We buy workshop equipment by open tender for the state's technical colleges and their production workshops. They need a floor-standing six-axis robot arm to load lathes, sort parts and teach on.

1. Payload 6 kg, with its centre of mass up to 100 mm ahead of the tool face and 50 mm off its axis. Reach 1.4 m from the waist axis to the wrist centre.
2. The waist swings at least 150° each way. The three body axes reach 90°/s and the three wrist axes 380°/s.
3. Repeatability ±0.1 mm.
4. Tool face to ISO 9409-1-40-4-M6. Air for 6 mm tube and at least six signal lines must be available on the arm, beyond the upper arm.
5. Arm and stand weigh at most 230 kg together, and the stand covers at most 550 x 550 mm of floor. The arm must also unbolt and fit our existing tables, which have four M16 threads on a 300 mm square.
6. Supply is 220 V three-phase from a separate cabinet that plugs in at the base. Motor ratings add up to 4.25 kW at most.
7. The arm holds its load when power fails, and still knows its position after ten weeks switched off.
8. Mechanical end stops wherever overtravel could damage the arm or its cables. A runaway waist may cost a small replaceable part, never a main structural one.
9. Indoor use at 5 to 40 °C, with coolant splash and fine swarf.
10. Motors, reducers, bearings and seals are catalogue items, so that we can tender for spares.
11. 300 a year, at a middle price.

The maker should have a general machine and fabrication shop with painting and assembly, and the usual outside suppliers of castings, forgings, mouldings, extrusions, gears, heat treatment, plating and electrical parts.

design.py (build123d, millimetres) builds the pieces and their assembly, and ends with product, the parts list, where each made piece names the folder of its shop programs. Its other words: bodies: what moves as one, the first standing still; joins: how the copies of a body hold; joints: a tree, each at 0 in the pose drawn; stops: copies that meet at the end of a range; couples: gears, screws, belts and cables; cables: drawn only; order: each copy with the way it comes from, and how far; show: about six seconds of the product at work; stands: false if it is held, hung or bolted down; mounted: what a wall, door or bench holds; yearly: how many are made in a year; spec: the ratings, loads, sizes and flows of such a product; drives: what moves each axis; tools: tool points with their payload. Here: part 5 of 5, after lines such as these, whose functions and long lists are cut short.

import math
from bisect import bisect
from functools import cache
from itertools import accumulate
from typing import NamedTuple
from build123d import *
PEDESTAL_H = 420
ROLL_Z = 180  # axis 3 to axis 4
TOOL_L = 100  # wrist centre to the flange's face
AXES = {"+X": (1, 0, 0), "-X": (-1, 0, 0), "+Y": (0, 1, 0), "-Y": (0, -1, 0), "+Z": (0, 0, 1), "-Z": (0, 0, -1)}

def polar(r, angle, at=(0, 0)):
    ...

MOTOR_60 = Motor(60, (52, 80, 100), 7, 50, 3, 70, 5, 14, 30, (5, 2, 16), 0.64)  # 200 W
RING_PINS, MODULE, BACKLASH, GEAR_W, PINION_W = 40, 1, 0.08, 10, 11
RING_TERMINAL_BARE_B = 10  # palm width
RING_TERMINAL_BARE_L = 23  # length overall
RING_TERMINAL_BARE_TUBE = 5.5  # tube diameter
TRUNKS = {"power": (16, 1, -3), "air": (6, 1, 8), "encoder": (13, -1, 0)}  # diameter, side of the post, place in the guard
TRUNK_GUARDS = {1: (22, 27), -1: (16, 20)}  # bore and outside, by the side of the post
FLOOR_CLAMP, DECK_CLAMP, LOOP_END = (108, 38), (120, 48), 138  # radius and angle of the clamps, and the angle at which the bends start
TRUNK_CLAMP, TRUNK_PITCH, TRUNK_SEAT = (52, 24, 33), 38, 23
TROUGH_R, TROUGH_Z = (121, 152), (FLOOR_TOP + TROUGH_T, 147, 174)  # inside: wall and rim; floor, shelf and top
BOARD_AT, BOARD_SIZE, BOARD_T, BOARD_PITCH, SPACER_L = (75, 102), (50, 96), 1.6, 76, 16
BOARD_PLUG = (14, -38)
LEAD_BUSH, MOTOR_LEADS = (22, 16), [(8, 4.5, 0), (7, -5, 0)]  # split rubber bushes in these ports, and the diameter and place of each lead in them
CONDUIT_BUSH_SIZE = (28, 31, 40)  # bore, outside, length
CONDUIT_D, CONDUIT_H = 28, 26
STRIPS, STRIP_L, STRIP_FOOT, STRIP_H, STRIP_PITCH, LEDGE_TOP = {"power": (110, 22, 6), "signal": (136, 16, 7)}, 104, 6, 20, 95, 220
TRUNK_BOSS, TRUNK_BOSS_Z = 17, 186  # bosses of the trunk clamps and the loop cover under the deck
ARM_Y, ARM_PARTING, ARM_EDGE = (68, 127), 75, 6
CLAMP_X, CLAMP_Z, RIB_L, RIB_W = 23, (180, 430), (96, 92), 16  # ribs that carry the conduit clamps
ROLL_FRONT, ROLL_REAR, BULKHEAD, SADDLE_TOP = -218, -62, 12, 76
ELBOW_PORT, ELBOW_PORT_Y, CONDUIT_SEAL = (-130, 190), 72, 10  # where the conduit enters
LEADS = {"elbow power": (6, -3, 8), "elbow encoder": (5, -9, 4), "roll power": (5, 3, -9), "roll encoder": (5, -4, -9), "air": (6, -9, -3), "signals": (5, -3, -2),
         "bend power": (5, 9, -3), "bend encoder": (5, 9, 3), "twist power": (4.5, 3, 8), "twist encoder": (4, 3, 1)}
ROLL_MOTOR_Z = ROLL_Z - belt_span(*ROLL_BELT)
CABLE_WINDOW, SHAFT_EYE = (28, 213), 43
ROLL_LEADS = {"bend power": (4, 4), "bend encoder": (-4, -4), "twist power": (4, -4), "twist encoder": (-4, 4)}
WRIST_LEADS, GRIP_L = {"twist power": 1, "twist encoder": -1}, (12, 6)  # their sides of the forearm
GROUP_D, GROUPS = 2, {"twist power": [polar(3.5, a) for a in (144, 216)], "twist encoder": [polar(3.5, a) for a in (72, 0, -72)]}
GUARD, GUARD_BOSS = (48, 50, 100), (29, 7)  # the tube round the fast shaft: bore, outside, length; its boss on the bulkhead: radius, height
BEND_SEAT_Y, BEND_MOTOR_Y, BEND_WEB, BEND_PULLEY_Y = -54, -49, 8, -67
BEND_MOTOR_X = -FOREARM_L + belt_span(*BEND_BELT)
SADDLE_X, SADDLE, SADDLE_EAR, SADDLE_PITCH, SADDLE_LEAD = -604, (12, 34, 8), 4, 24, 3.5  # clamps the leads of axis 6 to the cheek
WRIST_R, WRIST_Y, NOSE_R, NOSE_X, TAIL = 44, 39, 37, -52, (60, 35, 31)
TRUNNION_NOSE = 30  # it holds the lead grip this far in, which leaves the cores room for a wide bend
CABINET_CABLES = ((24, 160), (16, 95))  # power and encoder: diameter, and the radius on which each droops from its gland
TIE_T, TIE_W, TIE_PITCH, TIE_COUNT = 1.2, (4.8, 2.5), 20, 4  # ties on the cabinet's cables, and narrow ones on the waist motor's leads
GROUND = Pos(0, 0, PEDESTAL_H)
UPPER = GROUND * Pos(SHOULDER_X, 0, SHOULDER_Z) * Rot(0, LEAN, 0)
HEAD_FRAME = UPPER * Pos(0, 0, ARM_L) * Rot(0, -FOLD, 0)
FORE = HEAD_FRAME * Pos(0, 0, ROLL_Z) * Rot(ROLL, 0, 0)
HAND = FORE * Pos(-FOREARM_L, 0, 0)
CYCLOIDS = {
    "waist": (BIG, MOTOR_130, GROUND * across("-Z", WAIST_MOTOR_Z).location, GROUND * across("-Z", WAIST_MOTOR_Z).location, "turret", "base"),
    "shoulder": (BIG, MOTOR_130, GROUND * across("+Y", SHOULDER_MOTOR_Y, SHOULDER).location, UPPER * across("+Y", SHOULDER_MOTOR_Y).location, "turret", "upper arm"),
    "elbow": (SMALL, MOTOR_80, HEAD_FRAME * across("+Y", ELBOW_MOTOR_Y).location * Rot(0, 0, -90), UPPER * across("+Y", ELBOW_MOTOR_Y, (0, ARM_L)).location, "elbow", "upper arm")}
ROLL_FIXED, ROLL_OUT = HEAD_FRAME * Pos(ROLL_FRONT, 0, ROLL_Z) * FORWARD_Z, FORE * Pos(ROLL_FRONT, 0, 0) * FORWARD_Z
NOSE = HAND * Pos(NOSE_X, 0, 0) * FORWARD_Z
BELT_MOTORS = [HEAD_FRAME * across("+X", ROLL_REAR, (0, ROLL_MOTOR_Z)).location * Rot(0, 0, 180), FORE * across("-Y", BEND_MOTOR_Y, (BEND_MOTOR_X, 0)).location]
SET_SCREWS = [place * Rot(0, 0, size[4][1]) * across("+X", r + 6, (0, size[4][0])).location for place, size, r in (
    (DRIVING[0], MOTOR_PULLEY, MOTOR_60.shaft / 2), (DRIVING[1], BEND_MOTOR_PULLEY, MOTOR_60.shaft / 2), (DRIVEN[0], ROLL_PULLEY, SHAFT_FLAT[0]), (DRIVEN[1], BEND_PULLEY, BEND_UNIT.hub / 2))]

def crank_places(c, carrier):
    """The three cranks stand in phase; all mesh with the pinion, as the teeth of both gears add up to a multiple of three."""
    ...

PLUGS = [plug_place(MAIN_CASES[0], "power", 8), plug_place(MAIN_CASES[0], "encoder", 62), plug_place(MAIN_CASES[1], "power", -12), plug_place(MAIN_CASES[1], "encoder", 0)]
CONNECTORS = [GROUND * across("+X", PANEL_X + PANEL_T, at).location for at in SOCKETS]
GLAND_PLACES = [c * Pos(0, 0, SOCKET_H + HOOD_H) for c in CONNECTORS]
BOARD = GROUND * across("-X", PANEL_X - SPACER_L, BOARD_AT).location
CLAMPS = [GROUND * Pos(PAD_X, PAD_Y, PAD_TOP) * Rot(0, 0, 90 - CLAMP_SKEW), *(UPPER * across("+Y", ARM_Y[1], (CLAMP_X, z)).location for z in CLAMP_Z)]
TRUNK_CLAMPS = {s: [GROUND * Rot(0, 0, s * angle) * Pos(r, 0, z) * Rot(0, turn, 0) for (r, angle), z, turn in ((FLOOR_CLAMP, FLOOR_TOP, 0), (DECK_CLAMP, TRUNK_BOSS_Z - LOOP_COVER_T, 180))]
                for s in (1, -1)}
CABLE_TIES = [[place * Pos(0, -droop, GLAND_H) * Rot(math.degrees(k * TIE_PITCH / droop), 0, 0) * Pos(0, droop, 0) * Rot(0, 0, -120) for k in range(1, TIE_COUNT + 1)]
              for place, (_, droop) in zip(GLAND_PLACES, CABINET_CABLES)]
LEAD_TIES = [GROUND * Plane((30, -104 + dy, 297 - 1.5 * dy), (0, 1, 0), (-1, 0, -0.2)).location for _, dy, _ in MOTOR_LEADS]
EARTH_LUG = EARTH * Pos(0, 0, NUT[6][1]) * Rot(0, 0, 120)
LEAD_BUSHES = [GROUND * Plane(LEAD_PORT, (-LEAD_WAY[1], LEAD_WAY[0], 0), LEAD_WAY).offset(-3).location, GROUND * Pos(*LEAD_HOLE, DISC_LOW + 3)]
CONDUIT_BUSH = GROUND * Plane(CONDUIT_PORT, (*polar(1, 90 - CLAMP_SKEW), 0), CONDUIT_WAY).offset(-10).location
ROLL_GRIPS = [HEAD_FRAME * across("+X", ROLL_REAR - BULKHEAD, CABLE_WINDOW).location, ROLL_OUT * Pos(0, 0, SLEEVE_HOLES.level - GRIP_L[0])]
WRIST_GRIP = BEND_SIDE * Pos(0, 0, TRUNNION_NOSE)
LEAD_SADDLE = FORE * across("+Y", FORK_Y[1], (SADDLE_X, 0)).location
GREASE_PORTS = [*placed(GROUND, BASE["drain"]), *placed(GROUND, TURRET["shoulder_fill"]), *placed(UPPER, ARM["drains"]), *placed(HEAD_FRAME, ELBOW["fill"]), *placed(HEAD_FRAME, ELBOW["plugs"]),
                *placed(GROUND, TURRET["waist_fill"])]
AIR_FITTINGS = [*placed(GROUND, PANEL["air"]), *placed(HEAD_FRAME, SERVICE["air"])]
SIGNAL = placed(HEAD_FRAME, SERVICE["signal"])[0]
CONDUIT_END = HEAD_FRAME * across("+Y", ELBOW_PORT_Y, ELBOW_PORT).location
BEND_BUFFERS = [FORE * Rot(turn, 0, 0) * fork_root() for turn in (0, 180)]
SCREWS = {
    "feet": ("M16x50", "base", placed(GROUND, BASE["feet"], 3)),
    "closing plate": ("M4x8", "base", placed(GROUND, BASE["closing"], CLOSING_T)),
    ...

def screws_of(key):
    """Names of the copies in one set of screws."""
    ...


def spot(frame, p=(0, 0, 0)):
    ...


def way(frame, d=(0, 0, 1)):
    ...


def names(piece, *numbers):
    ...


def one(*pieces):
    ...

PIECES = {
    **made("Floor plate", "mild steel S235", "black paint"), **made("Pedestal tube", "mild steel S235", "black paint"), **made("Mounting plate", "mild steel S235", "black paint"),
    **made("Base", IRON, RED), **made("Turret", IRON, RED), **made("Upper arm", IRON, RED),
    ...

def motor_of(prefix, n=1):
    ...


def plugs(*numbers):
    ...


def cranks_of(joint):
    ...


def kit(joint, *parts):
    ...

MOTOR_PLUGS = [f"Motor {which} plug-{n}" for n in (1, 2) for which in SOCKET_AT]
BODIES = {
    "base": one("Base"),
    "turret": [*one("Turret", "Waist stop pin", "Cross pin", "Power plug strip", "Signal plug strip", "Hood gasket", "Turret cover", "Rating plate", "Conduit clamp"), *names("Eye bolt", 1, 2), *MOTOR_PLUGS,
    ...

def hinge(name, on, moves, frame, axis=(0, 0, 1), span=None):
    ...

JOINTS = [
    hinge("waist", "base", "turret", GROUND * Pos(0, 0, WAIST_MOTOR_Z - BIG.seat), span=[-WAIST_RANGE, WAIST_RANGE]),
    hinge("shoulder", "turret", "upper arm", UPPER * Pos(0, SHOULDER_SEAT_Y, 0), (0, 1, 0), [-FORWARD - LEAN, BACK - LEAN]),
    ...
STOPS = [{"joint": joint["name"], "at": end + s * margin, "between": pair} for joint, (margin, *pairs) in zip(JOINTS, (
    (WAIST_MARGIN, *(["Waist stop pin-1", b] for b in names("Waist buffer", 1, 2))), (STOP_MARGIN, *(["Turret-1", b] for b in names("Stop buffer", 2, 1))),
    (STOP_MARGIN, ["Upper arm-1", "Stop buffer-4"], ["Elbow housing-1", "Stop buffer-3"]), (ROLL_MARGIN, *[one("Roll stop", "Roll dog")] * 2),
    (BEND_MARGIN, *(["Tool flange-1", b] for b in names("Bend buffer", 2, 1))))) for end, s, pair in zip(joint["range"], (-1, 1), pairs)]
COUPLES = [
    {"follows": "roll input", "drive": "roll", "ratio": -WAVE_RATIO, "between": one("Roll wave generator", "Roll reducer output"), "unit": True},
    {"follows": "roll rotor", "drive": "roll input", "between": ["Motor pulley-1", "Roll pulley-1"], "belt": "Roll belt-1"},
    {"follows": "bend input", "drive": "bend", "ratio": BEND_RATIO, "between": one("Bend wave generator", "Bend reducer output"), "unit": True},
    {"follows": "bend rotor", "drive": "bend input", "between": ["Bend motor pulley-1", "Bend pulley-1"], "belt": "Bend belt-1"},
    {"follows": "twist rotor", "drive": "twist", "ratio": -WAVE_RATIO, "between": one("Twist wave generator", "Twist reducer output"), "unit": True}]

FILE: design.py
for joint, (c, m, case, carrier, case_body, carrier_body) in CYCLOIDS.items():
    BODIES[case_body] += kit(joint, "motor stator", "motor brake", "motor encoder", "motor seal", "reducer case", "case seal")
    BODIES[carrier_body] += kit(joint, "reducer carrier", "output seal")
    BODIES[f"{joint} rotor"] = kit(joint, "motor rotor", "input gear")
    JOINTS.append(hinge(f"{joint} rotor", case_body, f"{joint} rotor", carrier))
    for k, (crank, place) in enumerate(zip(cranks_of(joint), crank_places(c, carrier)), 1):
        BODIES[f"{joint} crank {k}"] = [crank]
        JOINTS.append(hinge(f"{joint} crank {k}", carrier_body, f"{joint} crank {k}", place * Pos(0, 0, c.seat)))
        COUPLES.append({"follows": f"{joint} crank {k}", "drive": joint, "ratio": RING_PINS if joint == "elbow" else -RING_PINS,
                        "between": [crank, *kit(joint, "reducer case" if joint != "shoulder" else "reducer carrier")], "unit": True})
    # the cranks ride on the carrier, which adds its own turn to the pinion's
    COUPLES.append({"follows": f"{joint} rotor", "drive": f"{joint} crank 1", "ratio": -c.wheel / c.pinion - 1 / RING_PINS,
                    "between": [*kit(joint, "input gear"), cranks_of(joint)[0]], "planet": True})
for key, (_, body, _) in SCREWS.items():
    BODIES[body] += screws_of(key)

JOINS = [
    ["Pedestal tube-1", "Floor plate-1", "weld"], ["Pedestal tube-1", "Mounting plate-1", "weld"],  # MIG fillets all round
    *[[*one(pin, piece), "press"] for pin, piece in (("Base dowel", "Mounting plate"), ("Diamond pin", "Mounting plate"), ("Carrier dowel", "Base"), ("Cross pin", "Turret"),
                                                     ("Cross pin", "Waist stop pin"), ("Neck dowel", "Roll collar"), ("Bend dowel", "Wrist body"))],
    *[[pin, "Upper arm-1", "press"] for pin in names("Carrier dowel", 2, 3)],
    ["Roll lead grip-1", "Elbow housing-1", "press"], ["Roll lead grip-2", "Cable sleeve-1", "press"], ["Wrist lead grip-1", "Trunnion-1", "press"],
    ["Rating plate-1", "Turret cover-1", "glue"], ["Waist seal-1", "Base-1", "glue"], ["Shaft guard-1", "Elbow housing-1", "glue"],
    *[[b, "Forearm-1", "glue"] for b in names("Bend buffer", 1, 2)], *[[b, *join] for b in names("Roll buffer", 1, 2) for join in (("Roll dog-1", "glue"), ("Roll collar-1", "press"))],
    *[[f"Cell holder-{k}", "Battery board-1", "solder"] for k in (1, 2)], *[[f"Lithium cell-{k}", f"Cell holder-{k}", "snap"] for k in (1, 2)],
    ["Roll bearing inner ring-1", "Roll shaft-1", "press"], ["Bend bearing inner ring-1", "Trunnion-1", "press"],
    *[[bush, "Turret-1", "glue"] for bush in (*names("Lead bush", 1, 2), "Conduit bush-1")],  # bedded in sealant
    ["Twist wave generator-1", "Twist motor rotor-1", "glue"],  # removable retaining compound; the flat carries the torque
    ["Circlip-1", "Trunnion-1", "snap"],
    ["Shaft seal-1", "Twist adapter-1", "press"]]  # the seal's rubber jacket is 0.2 over its bore, and drawn as fitted


# ---------------------------------------------------------------- order of assembly
def put(copies, frame=None, direction="+Z", travel=40):
    copies = [c if c[0] == "@" or c[-1].isdigit() and "-" in c else f"{c}-1" for c in ([copies] if isinstance(copies, str) else copies)]
    return {"put": copies, **({"from": way(frame, AXES[direction]), "travel": travel} if frame else {})}


def drive_in(key, well=0):
    size, _, places = SCREWS[key]
    return put(screws_of(key), places[0], "+Z", int(size.split("x")[1]) + 1 + well)


def group(name, steps, frame, direction, travel):
    return [{"group": name, "steps": steps}, put("@" + name, frame, direction, travel)]


def stretched(copies):
    return {"put": copies, "in_place": "wound"}


def reducer_steps(joint):
    c, _, case, *_ = CYCLOIDS[joint]
    unit = [put([*kit(joint, "reducer case", "reducer carrier"), *cranks_of(joint)]), stretched(kit(joint, "case seal")), put(kit(joint, "output seal"), case, "+Z", 5)]
    return [*group(f"{joint} reducer", unit, case, "+Z", 60), drive_in(f"{joint} case")]


def motor_steps(joint):
    _, m, case, *_ = CYCLOIDS[joint]
    unit = [put(kit(joint, "motor stator", "motor rotor", "motor brake", "motor encoder")), put(kit(joint, "input gear"), case, "+Z", 45), drive_in(f"{joint} gear")]
    seal, screws = kit(joint, "motor seal"), drive_in(f"{joint} motor", m.ends[2])
    if joint == "elbow":  # its O-ring lies in the housing
        return [put(seal, case, "-Z", 90), *group("elbow motor", unit, case, "-Z", 170), screws]
    built, fitted = group(f"{joint} motor", [*unit, put(seal, case, "+Z", 90)], case, "-Z", 170)
    if joint == "waist":  # lowered in behind the shoulder's stop lug
        fitted = {"put": fitted["put"], "path": [[0, 0, 100], [20, 0, 0], [0, 0, 120]]}
    return [built, fitted, screws]


def belt_motor_steps(joint, n, *tensioner):
    """The slide's screws are tightened last, with the belt on and tensioned."""
    frame = BELT_MOTORS[n - 1]
    unit = [put([*motor_of("Belt", n), f"Belt motor rotor-{n}"]), put(f"{joint.title()} slide", frame, "+Z", 35), drive_in(f"{joint} motor"),
            put(("Motor pulley", "Bend motor pulley")[n - 1], frame, "+Z", 30), put(f"Set screw-{n}", SET_SCREWS[n - 1], "+Z", 20)]
    return [*group(f"{joint} motor", unit, frame, "+Z", 125), stretched(one(f"{joint.title()} belt")), *tensioner, drive_in(f"{joint} slide")]


def plug_in(n):
    return [put(copy, GREASE_PORTS[n - 1], "+Z", 15) for copy in plugs(n)]


def neck_screws():
    """Each goes in along its own axis."""
    return [put(name, place, "+Z", 30) for name, place in zip(screws_of("neck"), SCREWS["neck"][2])]


def over_lug(piece):
    """It comes in over the elbow's stop lug."""
    return {"put": one(piece), "path": [list(Vector(spot(HEAD_FRAME, move)) - HEAD_FRAME.position) for move in ((18, 0, 0), (28, 0, 13), (22, 0, 4))]}


def wave_unit(prefix):
    rings = [*names("Bend input outer ring", 1, 2), *names("Bend input inner ring", 1, 2)] * (prefix == "Bend")
    return [f"{prefix} reducer housing", f"{prefix} reducer output", f"{prefix} wave generator", *rings]


ORDER = [
    put("Floor plate"), put("Pedestal tube", GROUND), put("Mounting plate", GROUND), put(["Base dowel", "Diamond pin"], GROUND),
    *group("waist", [
        put("Base"), put(["Power trunk clamp-1", "Encoder trunk clamp-1"], GROUND, "+Z", 200), drive_in("floor clamps", 150),
        put("Loop trough", GROUND, "+Z", 200), put(names("Trough bush", 1, 2, 3), GROUND, "+Z", 190), drive_in("trough", 180),
        put(["Waist seal", "Carrier dowel", *names("Waist buffer", 1, 2)], GROUND), drive_in("waist buffers"),
        drive_in("earth stud"), *[{"put": [copy], "path": [[0, 0, 40], [70, 0, 0]]} for copy in ("Earth nut-1", "Ring terminal-1", "Earth nut-2")],
        *group("turret", [put("Turret"), put("Lead bush-1", LEAD_BUSHES[0], "-Z", 20), put("Lead bush-2", LEAD_BUSHES[1], "+Z", 20), put("Conduit bush", CONDUIT_BUSH, "+Z", 50),
                          put("Loop cover", GROUND, "-Z"), drive_in("loop cover"), put(["Power trunk clamp-2", "Encoder trunk clamp-2"], GROUND, "-Z"), drive_in("deck clamps"),
                          put("Waist stop pin", GROUND, "-Z"), put("Cross pin", GROUND, "+Y", 60),
                          put(names("Eye bolt", 1, 2), GROUND, "+Z", 20), *plug_in(2), *plug_in(8), *reducer_steps("waist")], GROUND, "+Z", 120),
        drive_in("waist carrier"), *plug_in(1), put("Closing plate", GROUND, "-Z", 15), drive_in("closing plate")], GROUND, "+Z", 40),
    put(names("Foot washer", 1, 2, 3, 4), GROUND, "+Z", 10), drive_in("feet"),
    put(["Power plug strip", "Signal plug strip"], GROUND, "+Z", 50), drive_in("plug strips", 40),
    put("Conduit clamp", GROUND), drive_in("turret clamp"), *motor_steps("waist"), *reducer_steps("shoulder"),
    *group("upper arm", [
        put("Upper arm"), put([*names("Stop buffer", 1, 2, 3), *names("Carrier dowel", 2, 3)], UPPER, "-Y"), drive_in("arm buffers"),
        put(names("Conduit clamp", 2, 3), UPPER, "+Y"), drive_in("arm clamps"), *plug_in(3), *plug_in(4)], UPPER, "+Y", 30),
    drive_in("shoulder carrier"), *motor_steps("shoulder"),
    *group("elbow", [
        put("Elbow housing"), *reducer_steps("elbow"), *motor_steps("elbow"), *plug_in(5), *plug_in(6), *plug_in(7), put("Conduit fitting", CONDUIT_END, "+Z", 20),
        put("Stop buffer-4", HEAD_FRAME, "+Y"), drive_in("fold buffer"), put("Shaft guard", ROLL_FIXED, "+Z", 150), put(names("Grease port seal", 1, 2), ROLL_FIXED),
        *group("roll drive", [put(wave_unit("Roll")), put("Roll shaft", ROLL_FIXED, "-Z", 10), drive_in("roll shaft"),
                              put(["Roll bearing outer ring", "Roll bearing inner ring"], ROLL_FIXED, "-Z")], ROLL_FIXED, "+Z", 200),
        put("Roll stop", ROLL_FIXED, "+Z", 20), drive_in("roll unit"),
        put("Roll pulley", ROLL_FIXED, "-Z"), put("Set screw-3", SET_SCREWS[2], "+Z", 10),
        *belt_motor_steps("roll", 1),
        *group("collar", [put("Roll collar"), *group("dog", [put("Roll dog"), put("Roll buffer-1", ROLL_OUT, "+Y"), put("Roll buffer-2", ROLL_OUT, "-Y")], ROLL_OUT, "-Z", 45),
                          put("Neck dowel", ROLL_OUT)], ROLL_OUT, "+Z", 30), drive_in("collar"),
        put("Cable sleeve", ROLL_OUT, "+Z", 270), drive_in("sleeve"),
        put(names("Bracket spacer", 1, 2), HEAD_FRAME, "+X"), put("Sleeve bracket", HEAD_FRAME, "+X"), drive_in("sleeve bracket"),
        put("Roll lead grip-1", HEAD_FRAME, "+X"), put("Roll lead grip-2", ROLL_OUT),
        *group("forearm", [
            put("Forearm"), put("Bend buffer-1", BEND_BUFFERS[0], "-Z"), put("Bend buffer-2", BEND_BUFFERS[1], "-Z"),
            *group("wrist", [put("Wrist body"), put("Bend dowel", FORE, "-Y")], FORE, "-X", 120),
            put(wave_unit("Bend"), FORE, "-Y"), drive_in("bend unit"), drive_in("bend output"), put("Trunnion", FORE, "+Y"), drive_in("trunnion"),
            put(["Bend bearing outer ring", "Bend bearing inner ring"], FORE, "+Y"), put("Circlip", FORE, "+Y"),
            *group("twist drive", [put("Twist adapter"), put("Shaft seal", NOSE, "-Z", 15), put([*motor_of("Twist"), "Twist motor rotor"], NOSE, "-Z", 30), drive_in("twist motor")], NOSE, "+Z", 115),
            put(wave_unit("Twist"), NOSE, "+Z", 20), drive_in("twist unit"), put("Tool flange", NOSE, "+Z", 10), drive_in("tool flange"),
            put(["Wrist lead grip", "Lead saddle"], FORE, "+Y"), drive_in("saddle"),
            put("Bend pulley", FORE, "-Y", 20), put("Set screw-4", SET_SCREWS[3], "+Z", 25),
            *belt_motor_steps("bend", 2, *group("tensioner", [put("Tension bolt"), put("Lock nut", FORE, "+X", 20), put("Tension block", FORE, "+X", 20)], FORE, "-Y", 40),
                              drive_in("tension block"))], FORE, "-X", 20),
        *neck_screws()], UPPER, "-Y", 50),
    drive_in("elbow carrier"),
    *[put(plug, place, "+Z", 15) for plug, place in zip(MOTOR_PLUGS, PLUGS)],
    put("Side gasket-1", FORE, "-Y"), put("Side gasket-2", FORE, "+Y"), put(["Cap gasket", "Service gasket"], HEAD_FRAME, "-Y", 80), over_lug("Rear gasket"),
    put("Belt cover", FORE, "-Y", 30), drive_in("belt cover", 15), put("Cable cover", FORE, "+Y", 15), drive_in("cable cover"),
    put("Elbow cap", HEAD_FRAME, "-Y", 80), drive_in("cap"),
    over_lug("Rear cover"), drive_in("rear cover", 40),
    *group("service plate", [put("Service plate"), put("Air fitting-2", SIGNAL, "+Z", 25), put("Air fitting nut-2", SIGNAL, "-Z", 20),
                             put(["Signal socket", "Socket cap"], SIGNAL, "+Z", 20), put("Socket nut", SIGNAL, "-Z", 20)], SIGNAL, "+Z", 25), drive_in("service plate"),
    put("Hood gasket", GROUND, "+Z", 5), put("Turret cover", GROUND, "+Z", 5), drive_in("turret cover"), put("Rating plate", GROUND, "+Z", 5), put("Panel gasket", GROUND, "+X"),
    *group("panel", [
        put("Connector panel"), put("Air fitting-1", GROUND, "+X", 25), put("Air fitting nut-1", GROUND, "-X", 20), put(names("Board spacer", 1, 2), GROUND, "-X"), drive_in("spacers"),
        *group("battery", [put("Battery board"), put(names("Cell holder", 1, 2), BOARD)], BOARD, "+Z", 20), drive_in("board"), put(names("Lithium cell", 1, 2), BOARD),
        *[put([f"Connector housing-{k}", f"{name} insert"], GROUND, "+X", 30) for k, name in ((1, "Power"), (2, "Encoder"))], drive_in("connectors")], GROUND, "+X", 45), drive_in("panel"),
    *[step for k, name in enumerate(("Power", "Encoder")) for step in (
        put([f"{name} hood", *names("Connector lever", 2 * k + 1, 2 * k + 2)], GROUND, "+X", 50), put(f"{name} gland", GROUND, "+X", 20))],
    {"put": [tie for name in ("Power", "Encoder") for tie in (*names(f"{name} cable tie", *range(1, TIE_COUNT + 1)), f"{name} lead tie-1")], "in_place": "tied"}]


# ---------------------------------------------------------------- cables
FRAMES = {"base": GROUND, "turret": GROUND, "upper arm": UPPER, "elbow": HEAD_FRAME, "forearm": FORE, "wrist": HAND}


def via(body, p, d, frame=None):
    frame = frame or FRAMES[body]
    return [body, spot(frame, p), way(frame, d)]


def cable(d, *points, finish="black rubber"):
    return {"d": d, "finish": finish, "through": list(points)}


def round_waist(body, r, angle, z, sense):
    return via(body, (*polar(r, angle), z), (*polar(sense, angle + 90), 0))


def in_clamp(s, body, start, end, out=0):
    """Along a trunk clamp; its places count toward the guard, in half lengths from its middle."""
    deck = body == "turret"
    return [via(body, (-out if deck else out, s * k * TRUNK_CLAMP[1] / 2, TRUNK_CLAMP[2] / 2), (0, s * (end - start), 0), TRUNK_CLAMPS[s][deck]) for k in (start, end)]


def spring_guard(s):
    """A U-loop round the reducer's post: from its clamp out along the trough, up its wall, and back along its shelf to the other clamp."""
    d = TRUNK_GUARDS[s][1]
    (wall, rim), (low, high, _) = (r - d / 2 - 1 for r in TROUGH_R), (z + d / 2 + 0.2 for z in TROUGH_Z)
    top, bend = high + 4, (high + 4 - low) / 2
    rise = [via("base", (*polar(wall + 0.03 * turn, angle), low + bend - ahead), (*polar(s * ahead, angle + 90), up))
            for turn in range(0, 180, 45) for ahead, up in [polar(bend, turn)] for angle in [s * (LOOP_END + math.degrees(up / wall))]]
    return cable(d, *in_clamp(s, "base", 0, 1), *(round_waist("base", wall, s * angle, low, s) for angle in (75, 105)), *rise,
                 via("turret", (*polar(wall + 12, s * LOOP_END), top), (*polar(1, s * (LOOP_END - 74)), 0)),
                 *(round_waist("turret", rim, s * angle, high, -s) for angle in (105, 88)), *in_clamp(s, "turret", 1, 0), finish="bright steel")


def to_guard(trunk, *points, **more):
    d, s, out = TRUNKS[trunk]
    return cable(d, *points, *in_clamp(s, "base", -1, 0, out), **more)


def from_guard(trunk, *points, **more):
    d, s, out = TRUNKS[trunk]
    return cable(d, *in_clamp(s, "turret", 0, -1, out), *points, **more)


def cabinet_cable(k, *points, **more):
    return cable(CABINET_CABLES[k][0], via("base", (0, 0, 20), (0, 0, 1), GLAND_PLACES[k]), *(via("base", (0, 0, 0), (0, 0, 1), tie) for tie in CABLE_TIES[k]), *points, **more)


def from_plug(k):
    return via("turret", (76, 0, 60), (1, 0, 0), PLUGS[k])


def at_strip(which, y, d):
    """On top of a plug in one of the hood's strips."""
    return via("turret", (STRIPS[which][0], y, LEDGE_TOP + STRIP_H), d)


def through_bush(body, frame, at, length, sense=1):
    return [via(body, (*at, z), (0, 0, sense), frame) for z in (0, length)][::sense]


def waist_lead(k):
    _, dy, _ = MOTOR_LEADS[k]
    return [via("turret", (0, 0, 0), (0, 0, 1), LEAD_TIES[k]), via("turret", (2 + dy, -97 + dy, 273), (0, 0.2, -1)), via("turret", (34, -85 + dy, 259), (1, 0.5, 0)),
            *through_bush("turret", LEAD_BUSHES[0], (dy, 0), LEAD_BUSH[1])]


def shoulder_lead(k, strip):
    (_, dx, _), x = MOTOR_LEADS[k], STRIPS[strip][0]
    return [*through_bush("turret", LEAD_BUSHES[1], (dx, 0), LEAD_BUSH[1], -1), round_waist("turret", DECK_CLAMP[0] + 5 - dx, -137, TRUNK_BOSS_Z + 4.5, 1),
            *(round_waist("turret", DECK_CLAMP[0] - dx, angle, TRUNK_BOSS_Z + 5, 1) for angle in (-110, -80, -DECK_CLAMP[1])),
            via("turret", (101 - 2 * dx, -62, 211), (0.6, 0.2, 1)), via("turret", (x - 2, -61, 236), (0.2, 0.2, 1)), at_strip(strip, -37, (0, 1, -1))]


def from_conduit(lead, *points, **more):
    d, dx, dz = LEADS[lead]
    return cable(d, *[via("elbow", (ELBOW_PORT[0] + dx, ELBOW_PORT_Y + rise, ELBOW_PORT[1] + dz), (0, -1, 0)) for rise in (CONDUIT_SEAL, -4)], *points, **more)


def into_conduit(x, y, z=0):
    return via("turret", (x, y, z), (0, 0, 1), CONDUIT_BUSH)


def over_guard(x, z=0):
    return via("elbow", (x, 0, ROLL_Z + GUARD[1] / 2 + 4 + z), (0, -1, 0))


def elbow_lead(dy, y):
    return [over_guard(-118 + dy, 14), via("elbow", (-89 + dy, -47, 175), (0, -0.1, -1)), via("elbow", (-87 + dy, -47, 115), (0, 0, -1)), via("elbow", (-86 + dy, -40 + dy, 82), (0.2, 0.2, -1)),
            via("elbow", (-70, -35 + dy, 57), (1, 0, -0.8)), via("elbow", (-52, -35 + dy, 43), (1, -0.1, -0.8)), via("elbow", (-37 + dy, -56, 36 - dy), (0.1, -1, 0)), via("elbow", (-11, y, 44), (1, 0, 0))]


def roll_lead(x, z):
    """Over the guard, and down behind the service window to a socket of the roll motor."""
    return [over_guard(x), via("elbow", (ROLL_REAR + z, -32, 178), (0, -0.2, -1)), via("elbow", (ROLL_REAR + z, -35, ROLL_MOTOR_Z + 10), (0, 0, -1))]


def through_roll(lead):
    (y, z), (dy, dz) = CABLE_WINDOW, ROLL_LEADS[lead]
    return [*through_bush("elbow", ROLL_GRIPS[0], (dy, dz), GRIP_L[0]), via("elbow", (-34, y + dy, z + dz), (1, 0, 0)),
            via("elbow", (-12 + (dy + dz) / 2, (y + dy - dz) / 2, (z + ROLL_Z + dz - dy) / 2), (0, -y, ROLL_Z - z)), via("elbow", (-32, -dz, ROLL_Z - dy), (-1, 0, 0)),
            *through_bush("forearm", ROLL_GRIPS[1], (-dy, -dz), GRIP_L[0])]


def twist_lead(lead):
    """Past the bend motor to the saddle, where its sheath ends."""
    s = WRIST_LEADS[lead]
    return [via("forearm", (-400, 10, 16 * s), (-1, 0.1, 0.3 * s)), via("forearm", (-465, 14, 36 * s), (-1, 0, 0)), via("forearm", (-528, 18, 36 * s), (-1, 0.2, 0)),
            via("forearm", (-558, 44, 20 * s), (-0.6, 1, -0.7 * s)), *(via("forearm", (k * SADDLE[0] / 2, -s * SADDLE_LEAD, SADDLE[2] / 2), (-1, 0, 0), LEAD_SADDLE) for k in (1, -1))]


def twist_group(lead, at):
    """From the saddle, one bend of ten diameters onto axis 5, which only twists it; then through the grip to its plug on the twist motor."""
    x, v = at
    r = 10 * GROUP_D - x / 2
    plug = [via("wrist", (x, 25, -v), (0, -1, 0))] if lead == "twist power" else [via("wrist", (to, TRUNNION_NOSE - 7, -v), (1, 0, 0)) for to in (x + 7, 34.5)]
    return cable(GROUP_D, via("forearm", (-SADDLE[0] / 2, v / 2 - WRIST_LEADS[lead] * SADDLE_LEAD, SADDLE[2] / 2 - x / 3), (-1, 0, 0), LEAD_SADDLE),
                 *(via("forearm", (*polar(r, angle, (x + r, WRIST_Y)), -v), (*polar(1, angle + 90), 0), HAND) for angle in (90, 135)), *through_bush("wrist", WRIST_GRIP, at, GRIP_L[1], -1), *plug)


# Supply, all from the cabinet, which is left out:
# - 220 V three-phase from one drive for each motor, through the power cable and connector (16 A contacts, 35 A for a second): motors 1 and 2 take 8 A (24 A peak) on 1.5 mm2,
#   motor 3 4.7 A (15 A) on 0.75 mm2, motors 4 and 5 1.5 A (5 A) on 0.3 mm2, motor 6 1.1 A (4 A) on 0.2 mm2. The cabinet's breakers and the drives' current limits guard them.
#   The cores are thin-walled ETFE, 2.0, 1.5, 1.1 and 0.9 across; the 36 of the power trunk lie loose in a braided sleeve, and fill a third of it.
# - Earth from the power connector to a stud in the base, and by a core in each power lead to the motor, whose flange bears on a bare face of its link.
# - 24 V, 3.2 A for the six brakes, a pair in each power lead, from the cabinet's brake relay. The stop buttons on cabinet and pendant cut the drives and let the brakes fall in.
# - 5 V, 0.9 A and a serial pair for each encoder, through the encoder cable and connector, to that motor's drive.
# - 3.6 V, 0.3 mA from the battery board, behind its diodes and a 100 mA fuse, to the encoder connector's insert and on to all six encoders.
# - 24 V, 2 A and tool signals from the encoder connector, and air at 6 bar from the panel, to the service plate.
# The trunks part in the turret's hood: power at six 6-way plugs (three phases, earth, brake pair), signals at seven 8-way plugs on a screened strip of their own
# (for each encoder 5 V, data and battery pairs and its screen; eight lines for the tool). All that goes on to axes 3 to 6 lies in the conduit.
# The trunks' sheaths end at the deck clamps, and in the hood single cores take the tight bends; they are drawn as whole cables
# The encoder trunk is loose screened pairs in a braided sleeve too. The spring guards are close-wound from steel wire of 2.5 and 2 mm, and drawn smooth
# The trunks run on unbroken through their guards, and the leads through the conduit; they are drawn up to each end
# The leads of axes 5 and 6 part at in-line plugs under the rear cover, so that the roll belt comes off; the plugs aren't drawn
CABLES = [
    cabinet_cable(0, via("base", (585, -75, -40), (1, 0, -1.1)), via("base", (720, -75, -300), (0.5, 0, -1)), via("base", (880, -50, 13 - PEDESTAL_H), (1, 0.3, 0)), finish="dark grey rubber"),
    cabinet_cable(1, via("base", (545, -30, -70), (1, 0, -1.3)), via("base", (670, -30, -300), (0.5, 0, -1)), via("base", (860, -10, 9 - PEDESTAL_H), (1, 0.3, 0))),
    # the trunks cross in the junction box, which leaves slack to draw the panel off for the cells
    to_guard("power", via("base", (0, 0, -14), (0, 0, -1), CONNECTORS[0]), via("base", (150, -22, 66), (-0.6, 1, -0.4))),
    to_guard("encoder", via("base", (0, 0, -14), (0, 0, -1), CONNECTORS[1]), via("base", (165, 10, 104), (-1, 0, -0.1)), via("base", (116, -18, 68), (-0.4, -0.8, -0.8))),
    spring_guard(1), spring_guard(-1),
    from_guard("power", via("turret", (102, 66, 200), (0.3, -0.1, 1)), via("turret", (108, 64, 240), (0.1, -0.6, 1)), at_strip("power", 36, (0, -1, -0.6))),
    from_guard("encoder", via("turret", (120, -76, 198), (0.3, -0.1, 1)), via("turret", (124, -70, 242), (0.1, 0.8, 1)), at_strip("signal", -22, (0.5, 1, -0.8))),
    cable(3.8, via("base", (0, -30, -14), (0, 0, -1), CONNECTORS[0]), via("base", (190, -44, 50), (-1, 0.3, -1)),
          via("base", (RING_TERMINAL_BARE_L - RING_TERMINAL_BARE_B / 2, 0, RING_TERMINAL_BARE_TUBE / 2), (-1, 0, 0), EARTH_LUG), finish="green plastic"),
    cable(12, at_strip("power", 8, (0.6, 1, 1)), via("turret", (123, 48, 250), (0.2, 1, -0.1)), into_conduit(-6, 2)),
    cable(9, at_strip("signal", 25, (0, 1, 1)), via("turret", (130, 58, 243), (-0.1, 1, -0.4)), into_conduit(2, -7)),
    cable(3, via("base", (*BOARD_PLUG, BOARD_T + 2), (0, 0, 1), BOARD), via("base", (196, 38, 112), (0, -1, 0)), via("base", (0, 24, -14), (0, 0, 1), CONNECTORS[1]), finish="red plastic"),
    to_guard("air", via("base", (0, 0, -18), (0, 0, -1), AIR_FITTINGS[0]), via("base", (165, 22, 80), (-1, 0, 0)), finish="blue plastic"),
    from_guard("air", via("turret", (128, 66, 204), (0.5, -0.1, 1)), via("turret", (129, 72, 234), (-0.4, 0.6, 1)), into_conduit(6, 2), finish="blue plastic"),
    cable(MOTOR_LEADS[0][0], from_plug(0), *waist_lead(0), at_strip("power", -22, (0.3, 1, -0.6))),
    cable(MOTOR_LEADS[1][0], from_plug(1), via("turret", (96, -72, 312), (-0.8, -0.6, -0.3)), *waist_lead(1), via("turret", (108, -48, 254), (0.6, 1, 0.2)),
          at_strip("signal", 0, (0.5, 1, -0.8))),
    cable(MOTOR_LEADS[0][0], from_plug(2), via("turret", (-66, -94, 282), (-1, 0.5, 0)), *shoulder_lead(0, "power")),
    cable(MOTOR_LEADS[1][0], from_plug(3), via("turret", (-92, -214, 238), (-1, 0, 0)), via("turret", (-126, -210, 262), (0, 0.1, 1)), via("turret", (-100, -198, 288), (1, 0.6, 0)),
          via("turret", (-96, -130, 280), (-0.2, 1, -0.1)), *shoulder_lead(1, "signal")),

    cable(CONDUIT_D, into_conduit(0, 0), into_conduit(0, 0, CONDUIT_BUSH_SIZE[2]), *[via("turret", (0, y, CONDUIT_H), (0, 1, 0), CLAMPS[0]) for y in (-11, 11)],
          via("turret", (-75, 146, 262), (-1, 0.25, 0.15)),
          via("upper arm", (10, 156, -10), (-0.3, 0, 1)), *[via("upper arm", (CLAMP_X, ARM_Y[1] + CONDUIT_H, z + dz), (0, 0, 1)) for z in CLAMP_Z for dz in (-12, 12)],
          via("upper arm", (44, 157, 535), (-0.05, 0, 1)), via("upper arm", (-48, 158, 618), (-1, 0, 0)), via("elbow", (-62, 156, 148), (-1, -0.3, 0.6)),
          via("elbow", (0, 0, 20), (0, 0, -1), CONDUIT_END), finish="black plastic"),
    from_conduit("elbow power", *elbow_lead(3, -84)),
    from_conduit("elbow encoder", *elbow_lead(-3, -144)),
    from_conduit("roll power", *roll_lead(-108, 12 - MOTOR_60.ends[0])),
    from_conduit("roll encoder", *roll_lead(-146, -sum(MOTOR_60.ends[1:]) / 2)),
    from_conduit("air", over_guard(-128, 2), via("elbow", (0, 0, -18), (0, 0, 1), AIR_FITTINGS[1]), finish="blue plastic"),
    from_conduit("signals", over_guard(-138, 2), via("elbow", (-138, -33, 182), (0, -0.3, -1)), via("elbow", (0, 0, -12), (0, 0, 1), SIGNAL)),
    from_conduit("bend power", *through_roll("bend power"), via("forearm", (BEND_MOTOR_X + 38, BEND_MOTOR_Y + MOTOR_60.ends[0] - 12, 0), (-1, 0, 0))),
    from_conduit("bend encoder", *through_roll("bend encoder"), via("forearm", (-410, 24, 0), (-1, 0.5, 0)),
                 via("forearm", (BEND_MOTOR_X + 38, BEND_MOTOR_Y + sum(MOTOR_60.ends[1:]) / 2, 0), (-1, 0.1, 0))),
    *(from_conduit(lead, *through_roll(lead), *twist_lead(lead)) for lead in WRIST_LEADS),
    *(twist_group(lead, at) for lead, spots in GROUPS.items() for at in spots)]

product = {
    "name": "Six-axis industrial robot arm, 6 kg, 1.4 m",
    "yearly": 300,
    "pieces": PIECES,
    "bodies": BODIES,
    "joins": JOINS,
    "joints": JOINTS,
    "couples": COUPLES,
    "stops": STOPS,
    # within both the reducer's rating and motor torque x ratio x efficiency (0.8 cycloidal, 0.72 strain wave); the waist is slowed to spare its stop pin
    "drives": [{"joint": joint, "by": [f"{prefix} motor stator-{n}", f"{prefix} motor rotor-{n}"], "rated": rated, "peak": peak, "speed": speed, "brake": True}
               for joint, prefix, n, rated, peak, speed in (("waist", "Main", 1, 412, 1030, 105), ("shoulder", "Main", 2, 412, 1030, 105), ("elbow", "Elbow", 1, 200, 590, 170),
                                                            ("roll", "Belt", 1, 30, 90, 441), ("bend", "Belt", 2, 25, 56, 435), ("twist", "Twist", 1, 11, 23, 522))],
    "tools": [{"on": "Tool flange-1", "at": spot(HAND, (-TOOL_L, 0, 0)), "payload_kg": 6}],
    "cables": CABLES,
    "order": ORDER,
    "show": [{"move": {"waist": 55, "shoulder": -45, "elbow": 40, "roll": -90, "bend": -55}, "seconds": 1.3},
             {"move": {"shoulder": -70, "elbow": 45, "bend": -30, "twist": 90}, "seconds": 0.7},
             {"move": {"waist": 0, "shoulder": -15, "elbow": 60, "bend": -100, "twist": 0}, "seconds": 1.1},
             {"move": {"waist": -70, "shoulder": -60, "elbow": 70, "roll": -180, "bend": 60, "twist": -270}, "seconds": 1.5},
             {"move": {"waist": 0, "shoulder": 0, "elbow": 0, "roll": 0, "bend": 0, "twist": 0}, "seconds": 1.4}],
    "stands": False,
    "mounted": ["Floor plate-1"],
    "spec": {"grams": 200000, "volts": 220, "watts": 4250, "mates": [["Tool flange-1", "PCD 40"], ["Base-1", "holes 300"]]},
}
